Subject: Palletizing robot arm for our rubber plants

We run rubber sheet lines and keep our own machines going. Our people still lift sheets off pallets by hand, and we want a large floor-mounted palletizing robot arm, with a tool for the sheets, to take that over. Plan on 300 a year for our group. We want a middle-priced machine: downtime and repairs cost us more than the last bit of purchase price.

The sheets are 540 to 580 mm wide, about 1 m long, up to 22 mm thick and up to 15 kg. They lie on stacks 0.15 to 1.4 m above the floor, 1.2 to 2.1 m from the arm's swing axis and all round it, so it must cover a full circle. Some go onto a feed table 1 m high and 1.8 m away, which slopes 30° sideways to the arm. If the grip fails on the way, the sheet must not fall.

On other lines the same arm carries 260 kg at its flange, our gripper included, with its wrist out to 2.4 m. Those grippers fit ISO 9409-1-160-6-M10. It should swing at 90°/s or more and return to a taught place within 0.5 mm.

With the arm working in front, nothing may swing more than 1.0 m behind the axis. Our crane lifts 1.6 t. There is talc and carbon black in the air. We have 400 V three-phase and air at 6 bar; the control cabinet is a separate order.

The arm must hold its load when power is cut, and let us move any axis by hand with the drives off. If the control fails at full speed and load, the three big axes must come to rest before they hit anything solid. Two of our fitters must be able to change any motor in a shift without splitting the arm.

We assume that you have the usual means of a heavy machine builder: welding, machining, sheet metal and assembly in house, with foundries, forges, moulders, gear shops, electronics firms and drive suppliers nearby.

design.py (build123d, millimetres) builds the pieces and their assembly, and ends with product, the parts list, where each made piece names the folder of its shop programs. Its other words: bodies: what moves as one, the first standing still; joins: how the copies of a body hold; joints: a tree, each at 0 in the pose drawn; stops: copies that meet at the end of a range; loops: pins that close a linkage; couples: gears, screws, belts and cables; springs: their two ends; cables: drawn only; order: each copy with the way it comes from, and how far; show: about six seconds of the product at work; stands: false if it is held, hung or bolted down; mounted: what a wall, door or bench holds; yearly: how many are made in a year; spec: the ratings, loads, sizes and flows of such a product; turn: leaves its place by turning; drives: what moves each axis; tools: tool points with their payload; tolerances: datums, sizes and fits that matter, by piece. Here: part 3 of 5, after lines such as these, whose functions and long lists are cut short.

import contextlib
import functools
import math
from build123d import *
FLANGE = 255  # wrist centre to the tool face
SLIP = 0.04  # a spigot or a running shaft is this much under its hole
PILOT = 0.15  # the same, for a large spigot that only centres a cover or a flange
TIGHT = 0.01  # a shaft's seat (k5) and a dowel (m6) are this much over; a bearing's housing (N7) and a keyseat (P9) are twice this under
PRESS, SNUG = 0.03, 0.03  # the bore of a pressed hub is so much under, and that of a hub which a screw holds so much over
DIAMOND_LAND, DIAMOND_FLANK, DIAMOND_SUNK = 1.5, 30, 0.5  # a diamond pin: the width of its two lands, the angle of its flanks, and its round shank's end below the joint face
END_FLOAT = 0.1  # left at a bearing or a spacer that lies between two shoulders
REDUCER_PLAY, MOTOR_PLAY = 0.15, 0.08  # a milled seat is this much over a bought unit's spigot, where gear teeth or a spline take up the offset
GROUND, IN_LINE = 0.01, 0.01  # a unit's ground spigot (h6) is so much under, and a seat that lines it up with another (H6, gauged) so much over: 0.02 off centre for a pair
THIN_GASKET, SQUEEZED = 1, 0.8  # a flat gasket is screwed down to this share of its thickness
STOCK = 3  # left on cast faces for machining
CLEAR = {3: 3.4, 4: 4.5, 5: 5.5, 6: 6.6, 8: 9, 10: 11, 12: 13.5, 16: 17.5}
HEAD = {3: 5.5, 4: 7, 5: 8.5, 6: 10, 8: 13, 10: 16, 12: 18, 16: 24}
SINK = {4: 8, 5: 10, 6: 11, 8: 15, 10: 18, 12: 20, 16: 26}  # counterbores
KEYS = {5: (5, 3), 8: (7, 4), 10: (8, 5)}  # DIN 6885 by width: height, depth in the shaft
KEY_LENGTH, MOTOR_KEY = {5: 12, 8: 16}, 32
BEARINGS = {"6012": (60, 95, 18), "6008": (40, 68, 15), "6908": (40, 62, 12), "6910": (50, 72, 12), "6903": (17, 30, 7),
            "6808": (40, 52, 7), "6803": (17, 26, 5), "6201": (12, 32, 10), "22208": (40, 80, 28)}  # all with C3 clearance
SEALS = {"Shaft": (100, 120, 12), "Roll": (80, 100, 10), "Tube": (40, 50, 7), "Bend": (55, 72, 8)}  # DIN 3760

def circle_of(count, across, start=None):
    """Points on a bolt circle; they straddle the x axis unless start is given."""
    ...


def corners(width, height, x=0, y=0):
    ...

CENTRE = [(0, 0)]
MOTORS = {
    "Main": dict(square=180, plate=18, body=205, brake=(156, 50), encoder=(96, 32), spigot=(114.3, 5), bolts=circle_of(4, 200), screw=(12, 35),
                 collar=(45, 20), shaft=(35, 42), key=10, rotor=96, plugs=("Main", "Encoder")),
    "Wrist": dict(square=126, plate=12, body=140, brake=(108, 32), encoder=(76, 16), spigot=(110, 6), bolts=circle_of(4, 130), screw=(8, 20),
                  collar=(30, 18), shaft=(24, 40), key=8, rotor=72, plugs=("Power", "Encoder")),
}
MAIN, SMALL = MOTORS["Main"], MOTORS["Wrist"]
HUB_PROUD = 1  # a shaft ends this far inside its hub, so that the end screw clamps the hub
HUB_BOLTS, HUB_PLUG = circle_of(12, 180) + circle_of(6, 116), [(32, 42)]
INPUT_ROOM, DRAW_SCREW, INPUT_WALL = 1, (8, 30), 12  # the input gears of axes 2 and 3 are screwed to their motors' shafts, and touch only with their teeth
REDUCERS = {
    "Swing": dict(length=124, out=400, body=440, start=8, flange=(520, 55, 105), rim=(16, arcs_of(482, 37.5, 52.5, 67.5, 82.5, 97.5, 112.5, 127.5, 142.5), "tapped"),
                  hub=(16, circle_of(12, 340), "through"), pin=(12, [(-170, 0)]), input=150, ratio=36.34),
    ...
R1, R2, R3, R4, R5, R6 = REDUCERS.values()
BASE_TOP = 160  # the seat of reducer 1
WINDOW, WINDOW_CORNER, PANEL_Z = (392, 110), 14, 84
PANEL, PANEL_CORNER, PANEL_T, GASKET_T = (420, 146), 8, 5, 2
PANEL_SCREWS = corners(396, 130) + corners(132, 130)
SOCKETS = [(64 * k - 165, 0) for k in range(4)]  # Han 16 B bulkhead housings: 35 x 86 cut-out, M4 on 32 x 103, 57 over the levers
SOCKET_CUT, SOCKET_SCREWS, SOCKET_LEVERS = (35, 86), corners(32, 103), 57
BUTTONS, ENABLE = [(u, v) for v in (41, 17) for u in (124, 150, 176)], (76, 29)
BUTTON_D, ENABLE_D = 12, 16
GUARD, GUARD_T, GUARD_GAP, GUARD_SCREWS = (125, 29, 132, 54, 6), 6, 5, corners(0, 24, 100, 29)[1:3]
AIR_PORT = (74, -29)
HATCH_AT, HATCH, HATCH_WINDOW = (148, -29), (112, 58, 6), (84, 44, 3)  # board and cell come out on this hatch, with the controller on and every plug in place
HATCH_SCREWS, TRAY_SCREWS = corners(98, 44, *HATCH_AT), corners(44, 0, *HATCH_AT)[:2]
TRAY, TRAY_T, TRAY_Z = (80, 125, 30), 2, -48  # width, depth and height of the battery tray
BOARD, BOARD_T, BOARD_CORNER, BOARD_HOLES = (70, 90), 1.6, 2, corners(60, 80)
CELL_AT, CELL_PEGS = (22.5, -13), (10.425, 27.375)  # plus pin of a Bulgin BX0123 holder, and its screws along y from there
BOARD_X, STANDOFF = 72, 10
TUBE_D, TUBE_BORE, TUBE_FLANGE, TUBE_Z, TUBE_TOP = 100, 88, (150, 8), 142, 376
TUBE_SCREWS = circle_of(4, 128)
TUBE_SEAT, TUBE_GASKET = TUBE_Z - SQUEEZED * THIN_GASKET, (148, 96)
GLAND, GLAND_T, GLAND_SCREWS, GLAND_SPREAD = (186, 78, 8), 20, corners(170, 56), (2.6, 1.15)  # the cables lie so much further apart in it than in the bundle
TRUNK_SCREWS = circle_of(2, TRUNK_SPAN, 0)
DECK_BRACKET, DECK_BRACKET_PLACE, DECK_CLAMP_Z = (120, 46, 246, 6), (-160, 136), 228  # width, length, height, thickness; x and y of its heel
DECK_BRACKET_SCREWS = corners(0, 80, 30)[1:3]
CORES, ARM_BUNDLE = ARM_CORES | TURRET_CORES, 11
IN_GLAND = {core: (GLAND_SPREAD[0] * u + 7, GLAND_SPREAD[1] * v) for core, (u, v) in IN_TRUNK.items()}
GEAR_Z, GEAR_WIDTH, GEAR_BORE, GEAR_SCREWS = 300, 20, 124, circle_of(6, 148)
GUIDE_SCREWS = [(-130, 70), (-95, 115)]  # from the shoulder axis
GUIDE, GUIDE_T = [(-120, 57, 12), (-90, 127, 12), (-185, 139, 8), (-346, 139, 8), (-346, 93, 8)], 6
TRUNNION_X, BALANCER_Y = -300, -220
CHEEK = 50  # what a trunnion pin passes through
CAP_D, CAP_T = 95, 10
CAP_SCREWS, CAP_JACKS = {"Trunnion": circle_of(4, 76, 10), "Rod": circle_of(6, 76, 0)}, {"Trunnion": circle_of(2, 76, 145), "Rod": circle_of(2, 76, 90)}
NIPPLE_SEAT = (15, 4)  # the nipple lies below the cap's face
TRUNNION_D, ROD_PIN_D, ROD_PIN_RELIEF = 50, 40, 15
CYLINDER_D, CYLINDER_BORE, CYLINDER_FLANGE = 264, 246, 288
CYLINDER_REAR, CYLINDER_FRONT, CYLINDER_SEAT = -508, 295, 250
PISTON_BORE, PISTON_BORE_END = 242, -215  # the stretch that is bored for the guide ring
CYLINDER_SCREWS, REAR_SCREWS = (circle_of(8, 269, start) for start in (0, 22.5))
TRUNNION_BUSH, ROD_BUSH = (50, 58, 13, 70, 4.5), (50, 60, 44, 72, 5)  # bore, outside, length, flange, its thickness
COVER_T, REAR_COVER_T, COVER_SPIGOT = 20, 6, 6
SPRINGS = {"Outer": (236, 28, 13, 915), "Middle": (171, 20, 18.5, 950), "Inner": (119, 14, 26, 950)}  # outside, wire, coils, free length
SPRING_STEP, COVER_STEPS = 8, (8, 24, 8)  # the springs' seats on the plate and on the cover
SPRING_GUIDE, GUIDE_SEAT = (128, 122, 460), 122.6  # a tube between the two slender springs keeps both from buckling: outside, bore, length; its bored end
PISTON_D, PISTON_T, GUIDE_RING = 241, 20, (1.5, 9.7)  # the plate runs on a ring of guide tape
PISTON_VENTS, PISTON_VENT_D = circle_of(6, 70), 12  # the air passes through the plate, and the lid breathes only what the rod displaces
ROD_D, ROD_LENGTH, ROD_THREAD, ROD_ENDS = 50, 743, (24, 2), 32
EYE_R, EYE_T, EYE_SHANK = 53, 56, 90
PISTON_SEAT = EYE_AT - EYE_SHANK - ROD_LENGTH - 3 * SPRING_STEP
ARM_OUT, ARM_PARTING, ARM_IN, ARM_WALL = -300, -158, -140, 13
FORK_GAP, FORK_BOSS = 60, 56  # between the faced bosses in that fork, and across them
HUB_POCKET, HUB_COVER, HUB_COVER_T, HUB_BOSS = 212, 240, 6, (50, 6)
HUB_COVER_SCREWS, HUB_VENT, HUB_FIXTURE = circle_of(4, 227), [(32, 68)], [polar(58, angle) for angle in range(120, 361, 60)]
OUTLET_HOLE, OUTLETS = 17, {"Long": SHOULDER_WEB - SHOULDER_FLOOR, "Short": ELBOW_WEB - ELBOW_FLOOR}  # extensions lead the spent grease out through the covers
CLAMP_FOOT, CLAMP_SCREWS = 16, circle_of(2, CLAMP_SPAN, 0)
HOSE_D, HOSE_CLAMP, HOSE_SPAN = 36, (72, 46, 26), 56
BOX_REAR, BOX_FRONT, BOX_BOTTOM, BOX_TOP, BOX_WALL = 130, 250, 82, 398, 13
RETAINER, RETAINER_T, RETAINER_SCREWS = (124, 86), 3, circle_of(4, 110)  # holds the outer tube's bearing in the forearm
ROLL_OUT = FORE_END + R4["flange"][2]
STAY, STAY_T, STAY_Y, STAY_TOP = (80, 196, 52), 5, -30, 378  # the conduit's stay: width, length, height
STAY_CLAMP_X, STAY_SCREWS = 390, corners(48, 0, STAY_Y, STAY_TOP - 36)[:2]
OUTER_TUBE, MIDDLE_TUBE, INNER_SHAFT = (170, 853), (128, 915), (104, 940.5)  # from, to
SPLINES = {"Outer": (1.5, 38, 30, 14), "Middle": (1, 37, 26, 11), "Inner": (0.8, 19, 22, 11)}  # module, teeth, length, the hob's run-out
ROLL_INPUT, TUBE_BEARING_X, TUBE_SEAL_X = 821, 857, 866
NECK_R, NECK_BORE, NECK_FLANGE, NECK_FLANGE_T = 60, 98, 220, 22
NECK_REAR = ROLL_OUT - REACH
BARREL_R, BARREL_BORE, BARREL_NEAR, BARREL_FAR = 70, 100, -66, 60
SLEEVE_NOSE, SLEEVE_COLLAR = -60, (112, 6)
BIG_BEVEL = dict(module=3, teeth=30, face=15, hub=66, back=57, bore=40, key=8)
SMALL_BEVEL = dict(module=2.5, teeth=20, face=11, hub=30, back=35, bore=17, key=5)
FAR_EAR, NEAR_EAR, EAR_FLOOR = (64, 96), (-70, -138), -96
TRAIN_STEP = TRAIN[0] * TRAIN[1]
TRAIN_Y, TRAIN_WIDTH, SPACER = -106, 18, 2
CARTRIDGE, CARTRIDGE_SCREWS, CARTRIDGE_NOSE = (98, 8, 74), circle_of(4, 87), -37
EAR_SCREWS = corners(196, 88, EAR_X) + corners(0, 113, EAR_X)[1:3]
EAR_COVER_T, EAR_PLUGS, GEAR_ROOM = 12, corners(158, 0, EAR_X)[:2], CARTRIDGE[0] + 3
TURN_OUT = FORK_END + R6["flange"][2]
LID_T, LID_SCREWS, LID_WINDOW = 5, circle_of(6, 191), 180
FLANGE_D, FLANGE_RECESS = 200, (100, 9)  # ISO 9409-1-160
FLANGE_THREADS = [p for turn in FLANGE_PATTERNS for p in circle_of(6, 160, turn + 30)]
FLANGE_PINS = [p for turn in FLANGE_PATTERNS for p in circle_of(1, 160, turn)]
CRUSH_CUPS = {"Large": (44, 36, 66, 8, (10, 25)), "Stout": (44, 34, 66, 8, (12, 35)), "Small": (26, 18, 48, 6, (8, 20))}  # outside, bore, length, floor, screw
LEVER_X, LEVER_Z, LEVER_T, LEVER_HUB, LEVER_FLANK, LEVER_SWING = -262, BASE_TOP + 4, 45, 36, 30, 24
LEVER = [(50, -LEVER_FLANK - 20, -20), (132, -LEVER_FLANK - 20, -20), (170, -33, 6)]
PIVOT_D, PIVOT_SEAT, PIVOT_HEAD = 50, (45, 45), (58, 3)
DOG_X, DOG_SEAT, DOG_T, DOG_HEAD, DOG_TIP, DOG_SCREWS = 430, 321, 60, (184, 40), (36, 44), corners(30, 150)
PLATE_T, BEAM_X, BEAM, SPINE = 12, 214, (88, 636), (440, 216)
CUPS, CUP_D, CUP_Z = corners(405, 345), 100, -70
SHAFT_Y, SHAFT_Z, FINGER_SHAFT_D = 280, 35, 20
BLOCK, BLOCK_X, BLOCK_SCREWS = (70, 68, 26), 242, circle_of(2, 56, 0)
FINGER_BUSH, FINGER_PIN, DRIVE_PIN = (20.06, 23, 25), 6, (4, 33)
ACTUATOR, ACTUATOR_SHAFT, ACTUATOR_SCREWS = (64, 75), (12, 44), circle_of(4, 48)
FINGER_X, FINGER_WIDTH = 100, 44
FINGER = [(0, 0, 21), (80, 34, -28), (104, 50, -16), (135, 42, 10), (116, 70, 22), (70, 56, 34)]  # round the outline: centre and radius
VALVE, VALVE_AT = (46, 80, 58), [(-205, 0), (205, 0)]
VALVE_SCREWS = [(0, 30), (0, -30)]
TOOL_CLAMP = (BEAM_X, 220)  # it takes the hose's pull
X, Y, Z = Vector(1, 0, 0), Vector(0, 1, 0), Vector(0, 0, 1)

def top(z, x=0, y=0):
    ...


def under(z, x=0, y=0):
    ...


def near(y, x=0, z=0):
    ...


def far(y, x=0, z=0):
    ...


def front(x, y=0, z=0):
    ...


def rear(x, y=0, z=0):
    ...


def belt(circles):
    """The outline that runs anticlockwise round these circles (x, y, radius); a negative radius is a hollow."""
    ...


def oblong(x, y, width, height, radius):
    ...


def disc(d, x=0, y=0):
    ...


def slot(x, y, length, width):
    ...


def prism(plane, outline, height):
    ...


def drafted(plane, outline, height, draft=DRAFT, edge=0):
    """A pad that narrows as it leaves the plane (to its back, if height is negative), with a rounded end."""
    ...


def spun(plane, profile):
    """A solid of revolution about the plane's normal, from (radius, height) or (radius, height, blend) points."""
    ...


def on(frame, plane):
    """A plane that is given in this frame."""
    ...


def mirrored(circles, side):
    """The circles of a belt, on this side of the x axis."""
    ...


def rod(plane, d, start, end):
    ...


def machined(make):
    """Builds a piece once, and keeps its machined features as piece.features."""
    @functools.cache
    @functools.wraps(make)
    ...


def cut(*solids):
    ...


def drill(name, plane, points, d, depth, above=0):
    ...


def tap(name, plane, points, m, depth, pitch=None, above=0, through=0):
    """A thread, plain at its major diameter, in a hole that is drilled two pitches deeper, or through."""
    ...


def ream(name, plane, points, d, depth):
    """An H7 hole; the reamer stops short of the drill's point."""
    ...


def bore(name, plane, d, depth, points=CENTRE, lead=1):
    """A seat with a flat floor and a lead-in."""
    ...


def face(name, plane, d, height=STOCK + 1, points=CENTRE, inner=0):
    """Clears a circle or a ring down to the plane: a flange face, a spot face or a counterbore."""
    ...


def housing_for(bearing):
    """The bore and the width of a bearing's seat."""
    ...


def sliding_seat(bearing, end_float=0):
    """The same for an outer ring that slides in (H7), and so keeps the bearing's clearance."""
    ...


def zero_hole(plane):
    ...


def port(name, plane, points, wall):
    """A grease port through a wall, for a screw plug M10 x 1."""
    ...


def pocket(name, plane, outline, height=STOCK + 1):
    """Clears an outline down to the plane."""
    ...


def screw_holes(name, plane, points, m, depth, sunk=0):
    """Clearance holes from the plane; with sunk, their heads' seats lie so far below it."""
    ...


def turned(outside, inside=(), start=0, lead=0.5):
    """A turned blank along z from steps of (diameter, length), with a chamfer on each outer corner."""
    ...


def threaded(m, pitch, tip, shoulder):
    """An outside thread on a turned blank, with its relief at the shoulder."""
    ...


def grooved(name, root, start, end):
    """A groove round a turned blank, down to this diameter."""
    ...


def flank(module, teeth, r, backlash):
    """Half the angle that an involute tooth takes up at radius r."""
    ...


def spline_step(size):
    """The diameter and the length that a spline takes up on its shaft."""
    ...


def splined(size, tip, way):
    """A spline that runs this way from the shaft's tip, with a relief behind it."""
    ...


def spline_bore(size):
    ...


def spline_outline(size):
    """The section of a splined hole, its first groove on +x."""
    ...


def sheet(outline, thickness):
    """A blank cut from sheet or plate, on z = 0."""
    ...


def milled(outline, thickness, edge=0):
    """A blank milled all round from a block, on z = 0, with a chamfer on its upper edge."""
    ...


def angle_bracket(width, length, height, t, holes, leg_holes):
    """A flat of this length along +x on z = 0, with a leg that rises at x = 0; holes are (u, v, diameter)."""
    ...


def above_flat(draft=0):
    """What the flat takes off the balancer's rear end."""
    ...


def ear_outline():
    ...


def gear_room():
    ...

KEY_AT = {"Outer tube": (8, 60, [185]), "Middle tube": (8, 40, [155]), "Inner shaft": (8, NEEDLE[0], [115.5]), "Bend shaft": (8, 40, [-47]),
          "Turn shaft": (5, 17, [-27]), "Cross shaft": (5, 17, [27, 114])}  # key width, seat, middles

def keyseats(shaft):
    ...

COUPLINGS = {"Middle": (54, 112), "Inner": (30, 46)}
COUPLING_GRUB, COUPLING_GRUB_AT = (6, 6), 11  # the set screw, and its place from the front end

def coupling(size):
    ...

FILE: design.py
@machined
def make_inner_coupling():
    with BuildPart() as sleeve:
        coupling("Inner")
    return sleeve.part


@machined
def make_neck_sleeve():  # the front bearing locates the shaft
    floating, fixed, length = sliding_seat("6908", END_FLOAT), housing_for("6908"), SLEEVE_NOSE - NECK_REAR
    with BuildPart() as sleeve:
        turned([SLEEVE_COLLAR, (NECK_BORE + 6 * TIGHT, 36), (76, length - SLEEVE_COLLAR[1] - 36)], [floating, (56, length - floating[1] - fixed[1]), fixed], NECK_REAR)
    return sleeve.part


BEND_SHAFT, TURN_SHAFT = (-295, -37), (-329, -19)  # from, to
BEND_SHAFT_BORE = 22


def paired_seats(bearing, between, length):
    """The bore for two small bearings; the bevel's thrust keeps the first on its shoulder."""
    first, second = sliding_seat(bearing), sliding_seat(bearing, END_FLOAT)
    return [first, (between, length - first[1] - second[1]), second]

@machined
def make_bend_shaft():
    (start, end), spline, ring = BEND_SHAFT, spline_step("Middle"), BEARINGS["6908"][2]
    with BuildPart() as shaft:
        turned([spline, (40 + TIGHT, NECK_REAR + ring - start - spline[1]), (46, SLEEVE_NOSE - NECK_REAR - 2 * ring), (40 + TIGHT, end - SLEEVE_NOSE + ring)],
               paired_seats("6803", BEND_SHAFT_BORE, end - start)[::-1], start, 0.8)
        keyseats("Bend shaft")
        splined("Middle", start, 1)
    return shaft.part


@machined
def make_turn_shaft():
    (start, end), spline, width = TURN_SHAFT, spline_step("Inner"), BEARINGS["6803"][2]
    with BuildPart() as shaft:
        turned([spline, (17 + TIGHT, BEND_SHAFT[0] + width - start - spline[1]), (20, BEND_SHAFT[1] - BEND_SHAFT[0] - 2 * width), (17 + TIGHT, end - BEND_SHAFT[1] + width)], start=start)
        keyseats("Turn shaft")
        splined("Inner", start, 1)
    return shaft.part


@machined
def make_cross_shaft():
    with BuildPart() as shaft:
        turned([(17 + TIGHT, 25), (20, 53), (17 + TIGHT, 27 - HUB_PROUD)], start=-TURN_SHAFT[1])
        keyseats("Cross shaft")
        tap("end thread", top(TRAIN_WIDTH - TRAIN_Y - HUB_PROUD), CENTRE, 5, 11)
    return shaft.part


@machined
def make_cartridge():
    (flange, t, spigot), nose = CARTRIDGE, CARTRIDGE_NOSE - EAR_FLOOR
    ring, shoulder = BARREL_NEAR + SEALS["Bend"][2] + 0.5, BARREL_NEAR - 1  # this shoulder pushes the seal home over a forked shim
    with BuildPart() as cartridge:
        turned([(50 + TIGHT, CARTRIDGE_NOSE - ring), (SEALS["Bend"][0], ring - shoulder), (spigot - SLIP, shoulder - EAR_FLOOR), (flange, t)], paired_seats("6903", 26, nose + t), -nose)
        screw_holes("flange holes", top(t), CARTRIDGE_SCREWS, 6, t)
    return cartridge.part


@machined
def make_tool_flange():
    thick, (recess, deep) = FLANGE - TURN_OUT, FLANGE_RECESS
    with BuildPart() as flange:
        turned([(FLANGE_D, thick + 3)], [(R6["out"] + MOTOR_PLAY, 3), (40, thick - deep), (recess, deep)], -3, 1)
        screw_holes("reducer screws", top(thick - deep), R6["hub"][1], 8, thick - deep, 8.5)
        tap("tool threads", top(thick), FLANGE_THREADS, 10, 16, through=thick + 4)
        ream("tool pin holes", top(thick), FLANGE_PINS, 10, 16)
        ream("carrier pin hole", top(thick - deep), R6["pin"][1], R6["pin"][0], thick - deep + 1)
        zero_hole(rear(-FLANGE_D / 2, 0, thick / 2))
    return flange.part


@machined
def make_stop_pin():
    with BuildPart() as pin:
        d, depth = PIVOT_SEAT
        turned([(d + 2 * PRESS, depth - 1), (PIVOT_D - 2 * PILOT, LEVER_T + 0.5), PIVOT_HEAD], start=1 - depth)
    return pin.part


def crush_cup(size):
    outside, inside, length, floor, (m, _) = CRUSH_CUPS[size]
    turned([(outside, length)], [(0, floor), (inside, length - floor)])
    screw_holes("screw hole", under(0), CENTRE, m, floor)


@machined
def make_large_crush_cup():
    with BuildPart() as cup:
        crush_cup("Large")
    return cup.part


@machined
def make_stout_crush_cup():
    with BuildPart() as cup:
        crush_cup("Stout")
    return cup.part


@machined
def make_small_crush_cup():
    with BuildPart() as cup:
        crush_cup("Small")
    return cup.part


@machined
def make_hub_cover():
    with BuildPart() as cover:
        turned([(HUB_COVER, HUB_COVER_T), HUB_BOSS], lead=1)
        screw_holes("screw holes", top(HUB_COVER_T), HUB_COVER_SCREWS, 4, HUB_COVER_T, 4)
        drill("hole for the grease outlet", top(HUB_COVER_T), HUB_PLUG, OUTLET_HOLE, HUB_COVER_T + 1)
        drill("vent hole", top(HUB_COVER_T), HUB_VENT, 5, HUB_COVER_T + 1)
    return cover.part


# ---------------------------------------------------------------- the balancer's pieces lie along z from the trunnions
def spring_steps():
    """The steps that centre the three springs, from the outer one in."""
    return [(outside - 2 * wire - 2, SPRING_STEP) for outside, wire, _, _ in SPRINGS.values()]


def spring_seats(size):
    k = list(SPRINGS).index(size)
    return PISTON_SEAT + k * SPRING_STEP, CYLINDER_FRONT - COVER_SPIGOT - sum(COVER_STEPS[:k])


@machined
def make_spring_guide():
    outside, inside, length = SPRING_GUIDE
    with BuildPart() as guide:
        turned([(outside, length)], [(inside, length - COVER_STEPS[1]), (GUIDE_SEAT, COVER_STEPS[1])], -length, 1)
    return guide.part


@machined
def make_balancer_cover():
    start, ((outer, _), _, (inner, _)) = CYLINDER_FRONT - COVER_SPIGOT - sum(COVER_STEPS), spring_steps()
    steps = list(zip((outer, GUIDE_SEAT + 3 * PRESS, inner), COVER_STEPS))
    with BuildPart() as cover:
        turned([*steps[::-1], (CYLINDER_SEAT - PILOT, COVER_SPIGOT), (CYLINDER_FLANGE, COVER_T)], [(ROD_BUSH[1], CYLINDER_FRONT + COVER_T - start)], start, 1)
        screw_holes("screw holes", top(CYLINDER_FRONT + COVER_T), CYLINDER_SCREWS, 10, COVER_T)
    return cover.part


@machined
def make_spring_plate():
    with BuildPart() as plate:
        turned([(PISTON_D, PISTON_T), *spring_steps()], [(ROD_THREAD[0] + 0.1, PISTON_T + 3 * SPRING_STEP)], -PISTON_T, 1)
        grooved("guide ring groove", PISTON_BORE - 2 * GUIDE_RING[0], *[(side * (GUIDE_RING[1] + 0.2) - PISTON_T) / 2 for side in (-1, 1)])
        drill("air holes", under(-PISTON_T), PISTON_VENTS, PISTON_VENT_D, PISTON_T + 3 * SPRING_STEP + 1)
    return plate.part


@machined
def make_balancer_rod():
    stub = PISTON_T + 3 * SPRING_STEP
    with BuildPart() as shaft:
        turned([(ROD_THREAD[0], ROD_ENDS + stub), (ROD_D, ROD_LENGTH), (ROD_THREAD[0], ROD_ENDS)], start=-ROD_ENDS - stub, lead=1.5)
        threaded(*ROD_THREAD, -ROD_ENDS - stub, -stub + 6)
        threaded(*ROD_THREAD, ROD_LENGTH + ROD_ENDS, ROD_LENGTH)
    return shaft.part


def eye_skin():
    outline = belt([(0, 0, EYE_R), (2 - EYE_SHANK, 20, 6), (2 - EYE_SHANK, -20, 6)])
    with BuildPart() as skin:
        add([drafted(top(EYE_T / 2), outline, side * (EYE_T / 2 + STOCK)) for side in (1, -1)])
    return skin.part


def eye_room():
    return rod(Plane.XY, BEARINGS["22208"][1] - 8 - 2 * STOCK, -30, EYE_T + 30)


@machined
def make_rod_eye():
    _, seat, width = BEARINGS["22208"]
    with BuildPart() as eye:
        add(eye_skin())
        cut(eye_room())
        for side in (top(EYE_T), under(0)):
            pocket("side", side, oblong(-20, 0, 170, 126, 12))
        pocket("face for the rod's shoulder", rear(-EYE_SHANK, 0, EYE_T / 2), oblong(0, 0, 80, 80, 12), 6)
        bore("bearing seat", top(EYE_T), seat - 2 * TIGHT, (EYE_T + width) / 2)
        bore("way for the pin", under(0), seat - 8, (EYE_T - width) / 2 + 1)
        tap("rod thread", rear(-EYE_SHANK, 0, EYE_T / 2), CENTRE, ROD_THREAD[0], ROD_ENDS + 3, ROD_THREAD[1])
    return eye.part


@machined
def make_eye_spacer():  # its collar shields the bearing, and centres it in the eye while the pin goes in
    _, seat, width = BEARINGS["22208"]
    length = (FORK_GAP - width) / 2 - END_FLOAT
    with BuildPart() as spacer:
        turned([(50, 3), (seat - 8.6, 10), (FORK_BOSS - 2, length - 13)], [(ROD_PIN_D + 0.2, length)], lead=1)
    return spacer.part


def capped_pin(kind, d, length, channel):
    turned([(d, length), (CAP_D, CAP_T)], start=-length, lead=1)
    screw_holes("cap screws", top(CAP_T), CAP_SCREWS[kind], 6, CAP_T, 6)
    tap("jacking threads", top(CAP_T), CAP_JACKS[kind], 6, CAP_T + 2)
    across, deep = NIPPLE_SEAT
    drill("grease way", top(CAP_T), CENTRE, 7, channel)
    face("nipple seat", top(CAP_T - deep), across, deep)
    tap("grease nipple thread", top(CAP_T - deep), CENTRE, 8, 9, 1, above=deep)


@machined
def make_trunnion_pin():
    with BuildPart() as pin:
        capped_pin("Trunnion", TRUNNION_D - SLIP, CHEEK + 18, CHEEK + 18 + CAP_T + 1)
    return pin.part


@machined
def make_rod_pin():
    middle = BALANCER_Y - ARM_OUT - 4
    with BuildPart() as pin:
        capped_pin("Rod", ROD_PIN_D + TIGHT, ARM_IN - ARM_OUT - 5, CAP_T + middle + 3)
        drill("grease outlet", front(ROD_PIN_D / 2 + TIGHT, 0, -middle), CENTRE, 4, ROD_PIN_D / 2)
    return pin.part


def spring_tube(size):
    outside, wire, _, _ = SPRINGS[size]
    start, end = spring_seats(size)
    length = round(end - start - 2 * SLIP, 2)
    add(rod(Plane.XY, outside, 0, length) - rod(Plane.XY, outside - 2 * wire, 0, length))


@machined
def make_outer_spring():
    with BuildPart() as spring:
        spring_tube("Outer")
    return spring.part


@machined
def make_middle_spring():
    with BuildPart() as spring:
        spring_tube("Middle")
    return spring.part


@machined
def make_inner_spring():
    with BuildPart() as spring:
        spring_tube("Inner")
    return spring.part


# ================================================================ sheet and plate
def pierced(outline, *holes):
    return outline.cut(*holes).faces()[0]


def discs(d, points):
    return [disc(d, *p) for p in points]


@machined
def make_balancer_lid():
    with BuildPart() as lid:
        sheet(pierced(disc(CYLINDER_FLANGE), above_flat(), *discs(CLEAR[10], REAR_SCREWS), disc(8, -100)), REAR_COVER_T)
    return lid.part


@machined
def make_reducer_lid():
    with BuildPart() as lid:
        sheet(pierced(disc(R5["body"]), *discs(CLEAR[4], LID_SCREWS)), LID_T)
        tap("grease outlet", top(LID_T), CENTRE, 10, LID_T + 2, 1)
    return lid.part


@machined
def make_connector_plate():
    with BuildPart() as plate:
        sheet(pierced(oblong(0, 0, *PANEL, PANEL_CORNER), *discs(CLEAR[6], PANEL_SCREWS), *discs(BUTTON_D + 0.2, BUTTONS), disc(ENABLE_D + 0.2, *ENABLE), disc(20.5, *AIR_PORT),
                      *[oblong(*p, *SOCKET_CUT, 3) for p in SOCKETS], oblong(*HATCH_AT, *HATCH_WINDOW)), PANEL_T)
        tap("socket threads", top(PANEL_T), [(u + x, v + y) for u, v in SOCKETS for x, y in SOCKET_SCREWS], 4, PANEL_T + 2)
        tap("hatch and guard threads", top(PANEL_T), HATCH_SCREWS + GUARD_SCREWS, 4, PANEL_T + 2)
    return plate.part


@machined
def make_button_guard():
    with BuildPart() as guard:
        sheet(pierced(oblong(*GUARD), *discs(BUTTON_D + GUARD_GAP, BUTTONS), disc(ENABLE_D + GUARD_GAP, *ENABLE), *discs(CLEAR[4], GUARD_SCREWS)), GUARD_T)
    return guard.part


@machined
def make_battery_hatch():
    with BuildPart() as hatch:
        sheet(pierced(oblong(*HATCH_AT, *HATCH), *discs(CLEAR[4], HATCH_SCREWS)), PANEL_T)
        tap("tray threads", top(PANEL_T), TRAY_SCREWS, 4, PANEL_T + 2)
    return hatch.part


@machined
def make_hatch_gasket():
    with BuildPart() as gasket:
        sheet(pierced(oblong(*HATCH_AT, *HATCH), oblong(*HATCH_AT, *HATCH_WINDOW), *discs(CLEAR[4], HATCH_SCREWS)), THIN_GASKET)
    return gasket.part


@machined
def make_connector_gasket():
    with BuildPart() as gasket:
        sheet(pierced(oblong(0, 0, *PANEL, PANEL_CORNER), oblong(0, 0, *WINDOW, WINDOW_CORNER), *discs(CLEAR[6], PANEL_SCREWS)), GASKET_T)
    return gasket.part


@machined
def make_tube_gasket():
    with BuildPart() as gasket:
        sheet(pierced(disc(TUBE_GASKET[0]), disc(TUBE_GASKET[1]), *discs(CLEAR[6], TUBE_SCREWS)), THIN_GASKET)
    return gasket.part


@machined
def make_lid_gasket():
    with BuildPart() as gasket:
        sheet(pierced(disc(R5["body"]), disc(LID_WINDOW), *discs(CLEAR[4], LID_SCREWS)), THIN_GASKET)
    return gasket.part


@machined
def make_cover_gasket():
    with BuildPart() as gasket:
        sheet(pierced(ear_outline(), gear_room(), *discs(CLEAR[4], EAR_SCREWS)), THIN_GASKET)
    return gasket.part


@machined
def make_bearing_retainer():
    with BuildPart() as retainer:
        sheet(pierced(disc(RETAINER[0]), disc(RETAINER[1]), *discs(CLEAR[6], RETAINER_SCREWS)), RETAINER_T)
    return retainer.part


@machined
def make_battery_tray():
    with BuildPart() as tray:
        angle_bracket(*TRAY, TRAY_T, [(BOARD_X + v, u, CLEAR[3]) for u, v in BOARD_HOLES], [(u - HATCH_AT[0], v - TRAY_Z, CLEAR[4]) for u, v in TRAY_SCREWS])
    return tray.part


@machined
def make_brake_board():
    with BuildPart() as board:
        sheet(pierced(oblong(0, 0, *BOARD, BOARD_CORNER), *discs(3.2, BOARD_HOLES + [(CELL_AT[0], CELL_AT[1] + y) for y in CELL_PEGS])), BOARD_T)
    return board.part


@machined
def make_harness_guide():
    with BuildPart() as guide:
        sheet(pierced(belt(GUIDE), *discs(CLEAR[8], GUIDE_SCREWS), *discs(6, [(-338, 105), (-338, 130), (-205, 130), (-205, 105)])), GUIDE_T)
    return guide.part


@machined
def make_harness_bracket():
    with BuildPart() as bracket:
        angle_bracket(*DECK_BRACKET, [(*p, CLEAR[8]) for p in DECK_BRACKET_SCREWS], [(u, DECK_CLAMP_Z, CLEAR[8]) for u, _ in TRUNK_SCREWS])
    return bracket.part


@machined
def make_conduit_stay():
    with BuildPart() as stay:
        angle_bracket(*STAY, STAY_T, [(STAY_CLAMP_X - BOX_FRONT + u, 0, CLEAR[8]) for u, _ in CLAMP_SCREWS],
                      [(y - STAY_Y, STAY_TOP - z, CLEAR[8]) for y, z in STAY_SCREWS])
    return stay.part


@machined
def make_stop_lever():
    with BuildPart() as lever:
        sheet(belt([(0, 0, LEVER_HUB), *LEVER, *mirrored(LEVER, -1)]), LEVER_T)
        bore("pivot bore", top(LEVER_T), PIVOT_D, LEVER_T + 1)
    return lever.part


@machined
def make_stop_dog():  # it hangs from y = 0
    (width, head), (tip, straight), length = DOG_HEAD, DOG_TIP, DOG_SEAT - LEVER_Z - 4
    side = [(tip / 2 - 4, 4 - length, 4), (tip / 2 + 40, straight - length, -40), (width / 2 - 38, -head - 10, -8), (width / 2 - 4, 2 - head, 4), (width / 2, 2, 0)]
    with BuildPart() as dog:
        sheet(belt(side + [(-x, y, r) for x, y, r in side[::-1]]), DOG_T)
        seat, holes = far(0, 0, DOG_T / 2), [(v, u) for u, v in DOG_SCREWS]
        pocket("seat", seat, oblong(0, 0, width + 20, DOG_T + 20, 12))
        face("screw seats", on(seat, under(-head)), SINK[16], 3, holes)
        screw_holes("screw holes", seat, holes, 16, head)
    return dog.part


@machined
def make_gear_cover():
    with BuildPart() as cover:
        milled(ear_outline(), EAR_COVER_T, 3)
        screw_holes("screw holes", top(EAR_COVER_T), EAR_SCREWS, 4, EAR_COVER_T, 5)
        pocket("grease room", under(6), slot(TRAIN_STEP, 0, 2 * TRAIN_STEP + 90, 90), 6)
        port("grease port", top(EAR_COVER_T), EAR_PLUGS, EAR_COVER_T)
    return cover.part


BLOCKS = corners(2 * BLOCK_X, 2 * SHAFT_Y)


@machined
def make_tool_plate():
    beam_in, beam_out, tip, half = BEAM_X - BEAM[0] / 2, BEAM_X + BEAM[0] / 2, BEAM[1] / 2, SPINE[1] / 2
    side = [(beam_out - 10, -tip + 10, 10), (beam_out - 10, tip - 10, 10), (beam_in + 10, tip - 10, 10), (beam_in - 30, half + 30, -30)]
    with BuildPart() as plate:
        outline = belt([*side, (30 - beam_in, half + 30, -30), (-beam_in - 10, tip - 10, 10), *[(-x, -y, r) for x, y, r in [side[0], side[1], side[2], side[3]]],
                        (beam_in - 30, -half - 30, -30), (beam_in + 10, 10 - tip, 10)])
        sheet(pierced(outline, disc(90), *discs(CLEAR[10], FLANGE_THREADS_ON_TOOL), *[oblong(x, 0, 56, 150, 20) for x in (-138, 138)],
                      *[oblong(x, y, 40, 80, 18) for x, y in corners(2 * BEAM_X, 196)]), PLATE_T)
        ream("flange pin holes", top(PLATE_T), FLANGE_PINS_ON_TOOL, 10, PLATE_T + 1)
        tap("plunger threads", top(PLATE_T), CUPS, 16, PLATE_T + 4)
        drill("block screw holes", top(PLATE_T), [(x, y + u) for x, y in BLOCKS for u, _ in BLOCK_SCREWS], CLEAR[6], PLATE_T + 1)
        tap("valve threads", top(PLATE_T), [(x + u, y + v) for x, y in VALVE_AT for u, v in VALVE_SCREWS], 5, PLATE_T + 2)
        tap("hose clamp threads", top(PLATE_T, *TOOL_CLAMP), circle_of(2, HOSE_SPAN, 90), 6, PLATE_T + 2)
    return plate.part


FLANGE_PINS_ON_TOOL, FLANGE_THREADS_ON_TOOL = [[(v, u) for u, v in points] for points in (FLANGE_PINS, FLANGE_THREADS)]


@machined
def make_bearing_block():
    width, height, thick = BLOCK
    with BuildPart() as block:
        milled(belt([(*p, 2) for p in corners(width - 4, 0, 0, 2 - SHAFT_Z)[1:4:2]] + [(*p, 14) for p in corners(width - 28, 0, 0, height - SHAFT_Z - 14)[:2]]), thick, 0.5)
        bore("bush seat", top(thick), FINGER_BUSH[1], thick + 1, lead=0.5)
        screw_holes("actuator screws", top(thick), ACTUATOR_SCREWS, 5, thick, 6)
        tap("foot threads", near(-SHAFT_Z, 0, thick / 2), BLOCK_SCREWS, 6, 15)
    return block.part


@machined
def make_finger():
    with BuildPart() as finger:
        milled(belt(FINGER), FINGER_WIDTH, 4)
        bore("shaft bore", top(FINGER_WIDTH), FINGER_SHAFT_D, FINGER_WIDTH + 1, lead=0.5)
        ream("pin hole", rear(-FINGER[0][2], 0, FINGER_WIDTH / 2), CENTRE, FINGER_PIN, 2 * FINGER[0][2])
    return finger.part


@machined
def make_finger_shaft():
    half = BLOCK_X + BLOCK[2] / 2
    with BuildPart() as shaft:
        turned([(FINGER_SHAFT_D, 2 * half - 1)], start=1 - half)
        ream("actuator bore", under(1 - half), CENTRE, ACTUATOR_SHAFT[0], ACTUATOR_SHAFT[1])
        ream("finger pin holes", front(FINGER_SHAFT_D / 2), [(0, -FINGER_X), (0, FINGER_X)], FINGER_PIN, FINGER_SHAFT_D + 1)
        ream("drive pin hole", front(FINGER_SHAFT_D / 2), [(0, DRIVE_PIN[1] - half)], DRIVE_PIN[0], FINGER_SHAFT_D + 1)
    return shaft.part


# ================================================================ bought parts, to their catalogue sizes
def ring(inside, outside, start, end, c=0.5):
    a, b = inside / 2, outside / 2
    return spun(Plane.XY, [(a, start + c), (a + c, start), (b - c, start), (b, start + c), (b, end - c), (b - c, end), (a + c, end), (a, end - c)])


def pegs(points, d, start, end):
    return [rod(top(0, *p), d, start, end) for p in points]


def hexagon(across, start, end):
    return prism(top(start), Face(Wire.make_polygon(circle_of(6, across / math.cos(math.pi / 6), 0))), end - start)


@functools.cache
def make_screw(m, length):  # ISO 4762
    with BuildPart() as screw:
        r = HEAD[m] / 2
        add(spun(Plane.XY, [(0, -length), (m / 2 - 0.1 * m, -length), (m / 2, 0.1 * m - length), (m / 2, 0), (r, 0), (r, 0.9 * m), (r - 0.1 * m, m), (0, m)]))
        cut(hexagon({3: 2.5, 4: 3, 5: 4, 6: 5, 8: 6, 10: 8, 12: 10, 16: 14}[m], 0.45 * m, m))
    return screw.part


@functools.cache
def make_set_screw(m, length):  # ISO 4026
    with BuildPart() as screw:
        add(spun(Plane.XY, [(0, -length), (0.39 * m, -length), (m / 2, 0.11 * m - length), (m / 2, 0), (0, 0)]))
        cut(hexagon(m / 2, -0.39 * length, 0))
    return screw.part


@functools.cache
def make_nut(m, across, height):
    with BuildPart() as nut:
        add(hexagon(across, 0, height))
        cut(rod(Plane.XY, m, 0, height))
    return nut.part


@functools.cache
def make_ring(inside, outside, length):
    """Washers, spacers and plain bushes."""
    with BuildPart() as part:
        add(ring(inside, outside, 0, length, 0.3))
    return part.part


@functools.cache
def make_dowel(d, length):  # ISO 2338
    with BuildPart() as pin:
        add(spun(Plane.XY, [(0, 0), (0.4 * d, 0), ((d + TIGHT) / 2, 0.1 * d), ((d + TIGHT) / 2, length - 0.1 * d), (0.4 * d, length), (0, length)]))
    return pin.part


@functools.cache
def make_diamond_pin(d, length):
    """The second locator of a joint: its head bears along y only, and is free along x, toward the first locator."""
    r, shank = (d - SLIP) / 2, length / 2 - DIAMOND_SUNK
    tip = math.sqrt(r ** 2 - (DIAMOND_LAND / 2) ** 2) + DIAMOND_LAND / 2 / math.tan(math.radians(DIAMOND_FLANK))
    waist = tip * math.tan(math.radians(DIAMOND_FLANK))
    with BuildPart() as pin:
        add(spun(Plane.XY, [(0, shank), (r, shank), (r, length - 0.1 * d), (0.4 * d, length), (0, length)]))
        with BuildSketch(top(shank)) as section:
            Polygon((waist, 0), (0, tip), (-waist, 0), (0, -tip), align=None)
        extrude(section.sketch, amount=length - shank, mode=Mode.INTERSECT)
        add(spun(Plane.XY, [(0, 0), (0.4 * d, 0), (d / 2 + TIGHT, 0.1 * d), (d / 2 + TIGHT, shank), (0, shank)]))  # p6 in H7, so that it can't turn
    return pin.part


def key_on(d, width, z, length=None):
    height, depth = KEYS[width]
    return prism(Plane((d / 2 - depth, 0, z), (0, 0, 1), (1, 0, 0)), slot(0, 0, length or KEY_LENGTH[width], width), height)


@functools.cache
def make_key(width):  # DIN 6885 A, its underside on x = 0
    with BuildPart() as key:
        add(key_on(2 * KEYS[width][1], width, 0))
    return key.part


@functools.cache
def make_bearing_ring(size, outer):
    inside, outside, width = BEARINGS[size]
    middle = inside + (0.32 if inside < 20 else 0.42) * (outside - inside)
    with BuildPart() as part:
        add(ring(middle + 0.1, outside, 0, width, 0.4) if outer else ring(inside, middle, 0, width, 0.4))
        if outer:  # the balls, which run in the inner ring's groove
            add(ring(middle - 0.7, middle + 1, 0.4 * width + 0.02, 0.6 * width - 0.02, 0.05))
        else:
            cut(ring(middle - 0.8, middle + 1, 0.4 * width, 0.6 * width, 0.05))
    return part.part


@functools.cache
def make_flanged_bush(inside, outside, length, flange, thick):
    with BuildPart() as bush:
        add([ring(inside + 0.06, outside + 4 * TIGHT, -length, thick), ring(inside + 2, flange, 0, thick)])
    return bush.part


@functools.cache
def make_o_ring(inside, cord):
    with BuildPart() as seal:
        Torus((inside + cord) / 2, cord / 2)
    return seal.part


@functools.cache
def make_shaft_seal(shaft, seat, w):
    r, out, wall = shaft / 2 - 0.5, seat / 2 + 0.15, (seat - shaft) / 8  # lip and rim as moulded; it is open toward the grease, at z = 0
    with BuildPart() as seal:
        add(spun(Plane.XY, [(out - 0.6, 0), (out, 1), (out, w), (r + 0.8 * wall, w), (r, 0.3 * w), (r + wall, 1), (r + 1.6 * wall, 1), (r + 1.6 * wall, 0.75 * w), (out - wall, 0.75 * w), (out - wall, 0)]))
    return seal.part


@functools.cache
def make_plug():
    with BuildPart() as plug:
        add([rod(Plane.XY, 10, -8, 0), rod(Plane.XY, 14, 0, 3)])
        cut(hexagon(5, -2, 3))
    return plug.part


NIPPLE_THREAD = 5.5


@functools.cache
def make_grease_nipple():  # DIN 3405 A, M8 x 1
    with BuildPart() as nipple:
        add([spun(Plane.XY, [(0, -NIPPLE_THREAD), (3.4, -NIPPLE_THREAD), (4, 0.6 - NIPPLE_THREAD), (4, 0), (0, 0)]), hexagon(9, 0, 3)])
        cut(spun(Plane.XY, [(0, 1.5), (1, 1.5), (3.5, 3), (0, 3)]), rod(Plane.XY, 2.5, -NIPPLE_THREAD, 0))
    return nipple.part


@functools.cache
def make_extension(length):
    with BuildPart() as extension:
        add([rod(Plane.XY, 10, -8, 0), hexagon(14, 0, length)])
        cut(rod(Plane.XY, 6, -8, length), rod(Plane.XY, 10, length - 11, length))
    return extension.part


@functools.cache
def make_ring_terminal():
    with BuildPart() as terminal:
        add([ring(8.4, 15, 0, 1, 0.1), prism(top(0), oblong(10, 0, 8, 4.8, 0.5), 1), rod(front(0, 0, 3.4), 6.7, 13, 27.2)])
    return terminal.part


# ---------------------------------------------------------------- servo motors: flange face on z = 0, shaft to +z, sockets on the +x side
PLUGS = {"Main": (40, 1.5, 46, 82), "Power": (23, 1, 28, 62), "Encoder": (17, 1, 21, 50)}  # thread, pitch, outside, length


def motor_socket(size, kind):
    """The plane on which a plug seats."""
    m, k = MOTORS[size], MOTORS[size]["plugs"].index(kind)
    if size == "Main":
        return Plane((m["square"] / 2 + 64, -18, 14 - m["body"] - 40 * k), (1, 0, 0), (0, -1, 0))
    return front(m["brake"][0] / 2 + 22, 15 - 30 * k, -m["body"] - m["brake"][1] / 2)


@functools.cache
def make_stator(size):
    m = MOTORS[size]
    half, hole = m["square"] / 2, m["bolts"][0][0]
    notch = hole - HEAD[m["screw"][0]] / 2 - 3
    with BuildPart() as stator:
        with BuildSketch(under(0)):
            RectangleRounded(m["square"], m["square"], half - hole + 2)
        extrude(amount=m["plate"])
        with BuildSketch(under(-m["plate"])):
            Rectangle(m["square"] - 2, m["square"] - 2)
            with Locations(*corners(2 * notch + 60, 2 * notch + 60)):
                RectangleRounded(60, 60, 9, mode=Mode.SUBTRACT)
        extrude(amount=m["body"] - m["plate"])
        add(ring(m["collar"][0] + 0.1, m["spigot"][0] - GROUND, -1, m["spigot"][1]))
        cut(*pegs(m["bolts"], CLEAR[m["screw"][0]], -m["plate"], 0))
        cut(rod(Plane.XY, m["collar"][0] + 0.1, -m["body"], 0), rod(Plane.XY, m["rotor"] + 1.5, 14 - m["body"], -m["plate"] - 10))
    return stator.part


@functools.cache
def make_rotor(size):
    m = MOTORS[size]
    (collar, neck), (d, length) = m["collar"], m["shaft"]
    with BuildPart() as rotor:
        add([rod(Plane.XY, collar, -m["body"] - m["brake"][1] + 4, neck), rod(Plane.XY, m["rotor"], 14.2 - m["body"], -m["plate"] - 10.2)])
        add([ring(8, d, neck - 1, neck + length - HUB_PROUD), rod(Plane.XY, 8, neck - 1, neck + length - 20), key_on(d, m["key"], neck + length / 2, MOTOR_KEY)])
    return rotor.part


@functools.cache
def make_brake(size):
    m = MOTORS[size]
    (d, length), back = m["brake"], -m["body"]
    with BuildPart() as brake:
        add(ring(m["collar"][0] + 1, d, back - length, back, 2))
        if size == "Main":
            add([prism(front(d / 2 - 8), oblong(0, back - 22, 52, 36, 6), 50), prism(front(m["square"] / 2 + 22), oblong(5, back - 2, 46, 80, 3), 66)])
        else:
            add(prism(front(d / 2 - 14), oblong(0, back - length / 2, 62, length - 5, 6), 36))
        add([rod(motor_socket(size, kind), PLUGS[kind][0], -1, 12) for kind in m["plugs"]])
    return brake.part


@functools.cache
def make_encoder(size):
    m = MOTORS[size]
    (d, length), back = m["encoder"], -m["body"] - m["brake"][1]
    with BuildPart() as encoder:
        add(spun(Plane.XY, [(0, back), (d / 2, back), (d / 2 - 2, back - length, 4), (0, back - length)]))
    return encoder.part

@functools.cache
def make_cable_plug(kind):
    thread, _, d, length = PLUGS[kind]
    with BuildPart() as plug:
        add(spun(Plane.XY, [(thread / 2, 0), (d / 2, 0), (d / 2, 20), (d / 2 - 2, 21), (d / 2 - 2, length - 14), (d / 2 - 0.5, length - 13), (d / 2 - 0.5, length - 4),
                            (d / 2 - 4, length), (0, length), (0, 13), (thread / 2, 13)]))
    return plug.part


# ---------------------------------------------------------------- cycloidal reducers: output face on z = 0, the rest behind it
def carrier_edge(r, gap):
    """The carrier's outside, with the waist in which the case's bearings hold it."""
    core, a, b = min(r["out"], r["body"] - 16) / 2 + gap, -0.5 * r["length"], -0.7 * r["length"]
    return [(core, a - gap), (core - 7, a - gap), (core - 7, b + gap), (core, b + gap)]


def o_ring_z(size):
    r = REDUCERS[size]
    return -r["flange"][1] + 9 if size == "Bend" else -r["flange"][2] - 9


@functools.cache
def make_reducer_case(size):
    r = REDUCERS[size]
    (across, a, b), (m, points, how), edge, body = r["flange"], r["rim"], carrier_edge(r, 0.1), (r["body"] - GROUND) / 2
    with BuildPart() as case:
        add(spun(Plane.XY, [(edge[0][0], -r["start"]), (body - 1, -r["start"]), (body, -r["start"] - 1), (body, -a), (across / 2 - 1, -a), (across / 2, -a - 1), (across / 2, 1 - b),
                            (across / 2 - 1, -b), (body, -b), (body, 1 - r["length"]), (body - 1, -r["length"]), (edge[0][0], -r["length"]), *edge[::-1]]))
        cut(ring(r["body"] - 4.8, r["body"] + 1, o_ring_z(size) - 2.2, o_ring_z(size) + 2.2, 0.2), *pegs(points, m if how == "tapped" else CLEAR[m], -b, -a))
        if how == "sunk":
            cut(*pegs(points, HEAD[m] + 1.5, -a - m - 1, -a))
        if size == "Bend":
            cut(*pegs(LID_SCREWS, 4, -r["length"], 10 - r["length"]))
    return case.part


@functools.cache
def make_reducer_carrier(size):
    r = REDUCERS[size]
    (m, points, how), edge, out, back = r["hub"], carrier_edge(r, 0), (r["out"] - SLIP) / 2, 1 - r["length"]
    with BuildPart() as carrier:
        add(spun(Plane.XY, [(0, 0), (out - 1, 0), (out, -1), (out, 1 - r["start"]), (edge[0][0] - 1, 1 - r["start"]), (edge[0][0], -r["start"] - 1), *edge, (edge[0][0], back), (0, back)]))
        if size == "Bend":
            add(ring(70, BARREL_BORE - GROUND, -1, 3))
        if size in ("Shoulder", "Elbow"):
            cut(rod(Plane.XY, r["input"] + 2 * INPUT_ROOM, back, -6))
        else:
            cut(rod(Plane.XY, r["input"] + 0.1, back, -6 if size == "Turn" else 0), rod(Plane.XY, r["input"] + 8.2, -50.1, -39.9))
        if size != "Swing":
            cut(*pegs(r["way"][1], r["way"][0], back, -6 if size == "Turn" else 3))
        if size == "Turn":
            cut(rod(Plane.XY, 10, -6, 0))
        cut(*pegs(r["pin"][1], r["pin"][0], -r["pin"][0], 0))
        if how == "tapped":
            cut(*pegs(points, m, -2 * m - 3, 0))
        else:
            cut(*pegs(points, CLEAR[m], back, 0), *pegs(points, SINK[m], back, m + 1 - r["length"]))
    return carrier.part


@functools.cache
def make_reducer_input(size):
    r = REDUCERS[size]
    d, length = r["input"], r["length"]
    with BuildPart() as gear:
        if size not in ("Shoulder", "Elbow"):
            add(rod(Plane.XY, d + 8, -50, -40))
        if size == "Swing":
            seat = BASE_TOP - GEAR_Z
            add([rod(Plane.XY, d, seat, -4), rod(Plane.XY, 168, seat, -length - 2), ring(100, GEAR_BORE - SLIP, seat - 10, seat + 1)])
            cut(rod(Plane.XY, TUBE_D + 6, seat - 10, 0), *pegs(GEAR_SCREWS, 8, seat, seat + 14))
        elif size == "Roll":
            (seat, width), (_, rim, lip) = housing_for("6808"), SEALS["Tube"]
            steps = [(spline_bore("Outer"), OUTER_TUBE[1] + 2), (seat, TUBE_BEARING_X + width), (rim, TUBE_SEAL_X + lip), (rim - 4, TUBE_SEAL_X + lip + 4)]
            axis = top(-ROLL_OUT)
            add(ring(rim - 4, d, ROLL_INPUT - ROLL_OUT, -2, 2))
            cut(*[rod(axis, across, ROLL_INPUT, end) for across, end in steps], rod(axis, 58, steps[-1][1], ROLL_OUT),
                prism(axis.offset(ROLL_INPUT), spline_outline("Outer"), steps[0][1] - ROLL_INPUT))
        elif size == "Bend":
            seat, tip = BARREL_FAR - BIG_BEVEL["back"], BARREL_FAR + BEND_SHAFT[1]
            add([rod(Plane.XY, d, 6 - length, seat), rod(Plane.XY, 40, seat, tip), key_on(40, 8, (seat + tip) / 2)])
        elif size == "Turn":
            seat, tip = (2 * TRAIN_STEP + z - TURN_OUT for z in (SMALL_BEVEL["back"], -TURN_SHAFT[1]))
            add([rod(Plane.XY, d, seat, -12), rod(Plane.XY, 17, tip, seat), key_on(17, 5, (seat + tip) / 2)])
        else:
            (across, depth), key, start = MAIN["shaft"], MAIN["key"], -length - 10
            add(ring(CLEAR[DRAW_SCREW[0]], d, start, -8, 1))
            cut(rod(Plane.XY, across + TIGHT, start, start + depth), rod(Plane.XY, SINK[DRAW_SCREW[0]], start + depth + INPUT_WALL, 0),
                Solid.make_box(across / 2 + KEYS[key][0] - KEYS[key][1] + 0.3, key, depth, Plane((0, -key / 2, start))))
    return gear.part


@functools.cache
def make_bevel(module, teeth, face, hub, back, bore, key):
    """A straight mitre gear with its apex at the origin and its first tooth on +x."""
    r, root2, hole = module * teeth / 2, math.sqrt(2), (bore - PRESS) / 2
    small = 1 - face / (r * root2)
    on_back = lambda h, scale=1: (scale * (r + h / root2), scale * (r - h / root2))
    with BuildPart() as gear:
        toe, heel = on_back(-1.4 * module, small), on_back(-1.9 * module)
        add(spun(Plane.XY, [(hole, toe[1]), toe, on_back(module, small), on_back(module), heel, (hub / 2, heel[1]), (hub / 2, back), (hole, back)]))
        heights = [h * module for h in (-1.25, -0.7, -0.2, 0.4, 1.1)]
        gaps = [(math.pi / (teeth * root2) - flank(module, teeth * root2, r * root2 + h, 0.1 * module)) * root2 for h in heights]
        rays = [Vector(on_back(h)[0] * math.cos(g), side * on_back(h)[0] * math.sin(g), on_back(h)[1]) for side in (1, -1) for h, g in list(zip(heights, gaps))[::side]]
        space = Solid.make_loft([Wire.make_polygon([p * (2 * r * scale / (p.X + p.Z)) for p in rays]) for scale in (0.9 * small, 1.1)], True)
        cut(*[Rot(0, 0, 360 * (k + 0.5) / teeth) * space for k in range(teeth)])
        cut(Solid.make_box(bore / 2 + KEYS[key][0] - KEYS[key][1] + 0.3, key, back, Plane((0, -key / 2, 0))))
    return gear.part


@functools.cache
def make_clamp(width, height, length, span, d, m):
    """A conduit holder: its foot on z = 0, the conduit along y."""
    with BuildPart() as clamp:
        add(prism(near(length / 2), belt([(2 - width / 2, 2, 2), (width / 2 - 2, 2, 2), (width / 2 - 14, height - 14, 14), (14 - width / 2, height - 14, 14)]), length))
        cut(rod(near(0, 0, height / 2), d + 1, -length, length), *pegs(circle_of(2, span, 0), CLEAR[m], 0, height), *pegs(circle_of(2, span, 0), HEAD[m] + 1.5, CLAMP_FOOT, height))
    return clamp.part


@functools.cache
def make_socket():  # Han 16 B bulkhead housing with its insert and locking levers
    with BuildPart() as socket:
        add([prism(top(0), oblong(0, 0, 43, 113, 4), 4), prism(top(0), oblong(0, 0, 42, 93, 5), 28), prism(top(0), oblong(0, 0, 34, 84, 3), -20)])
        add([prism(top(14), oblong(0, y, SOCKET_LEVERS, 8, 2), 24) for y in (-40, 40)])
        cut(prism(top(18), oblong(0, 0, 35, 68, 3), 30), *pegs(SOCKET_SCREWS, CLEAR[4], 0, 4))
    return socket.part


@functools.cache
def make_gland():  # its gasket on z = 0, squeezed
    with BuildPart() as gland:
        add(prism(Plane.XY, oblong(0, 0, *GLAND), GLAND_T))
        cut(*pegs(GLAND_SCREWS, CLEAR[5], 0, GLAND_T), *[rod(top(0, -u, v), CORES[core][0], 0, GLAND_T) for core, (u, v) in IN_GLAND.items()])
    return gland.part


@functools.cache
def make_button(d):
    with BuildPart() as button:
        add([rod(Plane.XY, d + 2, 0, 1.5), rod(Plane.XY, d - 3, 1.5, 2.5), rod(Plane.XY, d, -14, 0), rod(Plane.XY, d - 2, -22, -14)])
    return button.part


@functools.cache
def make_air_port():
    with BuildPart() as port:
        add([hexagon(24, 0, 12), rod(Plane.XY, 20, -22, 0)])
        cut(rod(Plane.XY, 8, -22, 0), rod(Plane.XY, 15, 0, 12))
    return port.part


@functools.cache
def make_actuator_case():  # its mounting face on z = 0
    d, length = ACTUATOR
    with BuildPart() as case:
        add([ring(ACTUATOR_SHAFT[0] + 0.1, d, 14 - length, 0, 2), ring(ACTUATOR_SHAFT[0] + 0.1, d - 5, -length, 16 - length, 2)])
        add([rod(far(0, x, -30), 10, d / 2 - 8, d / 2 + 10) for x in (-10, 10)])
        cut(rod(Plane.XY, 36.2, -50.1, -19.9), *pegs(ACTUATOR_SCREWS, 5, -12, 0), *pegs(circle_of(6, 42), 7, -length, 4 - length))
    return case.part


@functools.cache
def make_actuator_shaft():
    with BuildPart() as shaft:
        add([rod(Plane.XY, ACTUATOR_SHAFT[0], -ACTUATOR[1] - 8, ACTUATOR_SHAFT[1]), rod(Plane.XY, 36, -50, -20)])
        cut(rod(front(0, 0, DRIVE_PIN[1]), DRIVE_PIN[0], -10, 10))
    return shaft.part


@functools.cache
def make_valve():
    width, length, height = VALVE
    with BuildPart() as valve:
        add([prism(top(0), oblong(0, 0, width, length, 4), 14), prism(top(14), oblong(0, 0, width, length - 34, 4), height - 14)])
        cut(*pegs(VALVE_SCREWS, CLEAR[5], 0, 14))
    return valve.part


CUP_H, CUP_THREAD = 30, (13.16, 1.337, 9.5)  # G 1/4
PLUNGER = -PLATE_T - CUP_Z - CUP_H


@functools.cache
def make_plunger():  # its collar bears on z = 0
    with BuildPart() as plunger:
        add([rod(Plane.XY, 16, 0, PLATE_T), rod(Plane.XY, 12, PLATE_T, PLATE_T + 14), hexagon(22, -6, 0), rod(Plane.XY, 13, 12 - PLUNGER, -6), hexagon(19, -PLUNGER, 12 - PLUNGER)])
        cut(rod(Plane.XY, 6, -PLUNGER, PLATE_T + 14), rod(Plane.XY, CUP_THREAD[0], -PLUNGER, 11 - PLUNGER))
    return plunger.part


@functools.cache
def make_cup():
    with BuildPart() as cup:
        add(spun(Plane.XY, [(3, CUP_THREAD[2]), (CUP_THREAD[0] / 2, CUP_THREAD[2]), (CUP_THREAD[0] / 2, 0), (22, 0), (24, -9), (34, -13), (CUP_D / 2, 2 - CUP_H),
                            (CUP_D / 2, -CUP_H), (CUP_D / 2 - 3, -CUP_H), (30, -21), (3, -20)]))
    return cup.part


# ================================================================ placing: where each copy sits, what it moves with, and its step in the order
# Screws of the reducers and of the stop dog are of class 12.9, the others 8.8; all, with the set screws and the balancer rod's thread, go in with medium thread locker.
# The faces on which the reducers' carriers sit get a bead of liquid gasket round their screws
PLACES, BODIES, JOINS, STEPS = {}, {}, [], [[]]


def xyz(vector):
    return [round(v, 6) for v in vector]


def pitched(origin, angle):
    """A frame that is tipped forward by this angle."""
    return Plane(origin, X.rotate(Axis.Y, angle), Z.rotate(Axis.Y, angle))


def meshing(gear, teeth, mate, mate_teeth):
    """The mate's plane, turned until its teeth fall into the gear's gaps: spur gears side by side, or bevels on one apex."""
    toward, back = mate.z_dir, gear.z_dir
    if abs(toward.dot(back)) > 0.5:
        toward = (mate.origin - gear.origin).project_to_plane(Plane((0, 0, 0), z_dir=back)).normalized()
        back = -toward
    side = gear.z_dir.cross(toward)
    angle = (math.atan2(gear.x_dir.dot(side), gear.x_dir.dot(toward)) * teeth + math.pi) / mate_teeth
    return Plane(mate.origin, back * math.cos(angle) + side * math.sin(angle), mate.z_dir)


def fit(piece, body, plane, pressed=None):
    PLACES.setdefault(piece, []).append(plane.location)
    name = f"{piece}-{len(PLACES[piece])}"
    BODIES.setdefault(body, []).append(name)
    if pressed:
        JOINS.append([name, pressed, "press"])
    return name


def put(way, travel, *copies):
    STEPS[-1].append({"put": list(copies), "from": xyz(way)} | {"travel": travel} if STEPS[-1] else {"put": list(copies)})


def mount(piece, body, plane, travel=0, pressed=None):
    """Puts one copy on along its own axis; a negative travel brings it from behind."""
    name = fit(piece, body, plane, pressed)
    put(plane.z_dir * math.copysign(1, travel), abs(travel), name)
    return name


def mount_all(piece, body, plane, points, travel, pressed=None):
    put(plane.z_dir * math.copysign(1, travel), abs(travel), *[fit(piece, body, on(plane, top(0, *p)), pressed) for p in points])


def pin_pair(size, body, plane, points, pressed):
    """A dowel locates the joint, and a diamond pin, its lands square to the line between the two, clocks it."""
    (x, y), (u, v) = points
    put(plane.z_dir, 30, fit(f"Dowel {size}", body, on(plane, top(0, x, y)), pressed),
        fit(f"Diamond pin {size}", body, on(plane, Plane((u, v, 0), (u - x, v - y, 0), Z)), pressed))


def screws(m, length, body, plane, points=CENTRE):
    mount_all(f"Screw M{m}x{length}", body, plane, points, length + 2 * m + 10)


def coupled(size, body, tip, travel):
    """A splined coupling on the rear tip of a wrist shaft; a set screw keeps it from sliding."""
    (m, length), end = COUPLING_GRUB, tip + SPLINES[size][2]
    mount(f"{size} coupling", body, NECK_AXIS.offset(end - COUPLINGS[size][1]), travel)
    mount(f"Set screw M{m}x{length}", body, on(NECK_AXIS, front(spline_step(size)[0] / 2 + length, 0, end - COUPLING_GRUB_AT)), length + 8)


def crush_cups(size, body, feet, way=1):
    """A cup on each of these feet, which point to their own side or, with way -1, toward each other."""
    _, _, length, floor, screw = CRUSH_CUPS[size]
    for side, foot in feet.items():
        seat = on(foot, (far if side * way > 0 else near)(0))
        mount(f"{size} crush cup", body, seat, 10)
        mount(f"Screw M{screw[0]}x{screw[1]}", body, seat.offset(floor), length + screw[1])


def conduit_clamp(body, foot, travel=20):
    mount("Conduit clamp", body, foot, travel)
    screws(8, 30, body, foot.offset(CLAMP_FOOT), CLAMP_SCREWS)


def gasket(piece, body, seat, thickness=THIN_GASKET):
    """Lays a gasket on its seat, and gives the plane of the cover that squeezes it."""
    mount(piece, body, seat.offset(-(1 - SQUEEZED) * thickness / 2), 20)
    return seat.offset(SQUEEZED * thickness)


def from_side(piece, body, plane, points, travel):
    """Behind a wider part: each copy is brought in from the side, then along its axis."""
    for p in points:
        at = on(plane, top(0, *p))
        way_out = [xyz(plane.z_dir * travel), xyz((at.origin - plane.origin).normalized() * 80)]
        STEPS[-1].append({"put": [fit(piece, body, at)], "path": way_out})


@contextlib.contextmanager
def aside(group, way, travel):
    """What is put on inside this block is built on the bench, and goes in as one."""
    STEPS.append([])
    yield
    steps = STEPS.pop()
    STEPS[-1].append({"group": group, "steps": steps})
    put(way, travel, "@" + group)


def bearing(size, plane, travel, inner, outer):
    """Inner and outer: the body of that ring, and the copy that it is pressed to."""
    rings = [fit(f"Bearing {size} {ring} ring", body, plane, seat) for ring, (body, seat) in (("inner", inner), ("outer", outer))]
    put(plane.z_dir * math.copysign(1, travel), abs(travel), *rings)


def keys(body, shaft, plane):
    width, d, middles = KEY_AT[shaft.rpartition("-")[0]]
    for z in middles:
        put(plane.x_dir, 15, fit(f"Key {width}", body, on(plane, top(z, d / 2 - KEYS[width][1])), shaft))


def reducer(size, plane, travel, case, carrier, drive=None, gear=None):
    """Case, carrier and drive: the body of each part of the unit, and a plane that gives its turn about the axis. Without a drive, the input gear comes with the motor."""
    with aside(f"{size.lower()} reducer", plane.z_dir * math.copysign(1, travel), abs(travel)):
        parts = [fit(f"{size} reducer {part}", body, Plane(plane.origin, like.x_dir, plane.z_dir))
                 for part, (body, like) in zip(("case", "carrier", "input"), filter(None, (case, carrier, drive)))]
        put(Z, 0, *parts)
        STEPS[-1].append({"put": [fit(f"{size} O-ring", case[0], plane.offset(o_ring_z(size)))], "in_place": "opened"})
        d, points = REDUCERS[size]["pin"]
        kind = "Diamond pin" if size in ("Swing", "Bend") else "Dowel"  # these two spigots leave too little play for a round pin
        mount_all(f"{kind} {d}x{2 * d}", carrier[0], Plane(plane.origin, carrier[1].x_dir, plane.z_dir).offset(-d), points, 30, parts[1])
        if gear:
            mount(gear, *drive, -60, parts[2])
        if size == "Roll":
            mount("Tube seal", drive[0], on(FORE_AXIS, under(TUBE_SEAL_X + SEALS["Tube"][2])), 70, parts[2])
            bearing("6808", FORE_AXIS.offset(TUBE_BEARING_X), -60, ("bend shaft", None), (drive[0], parts[2]))
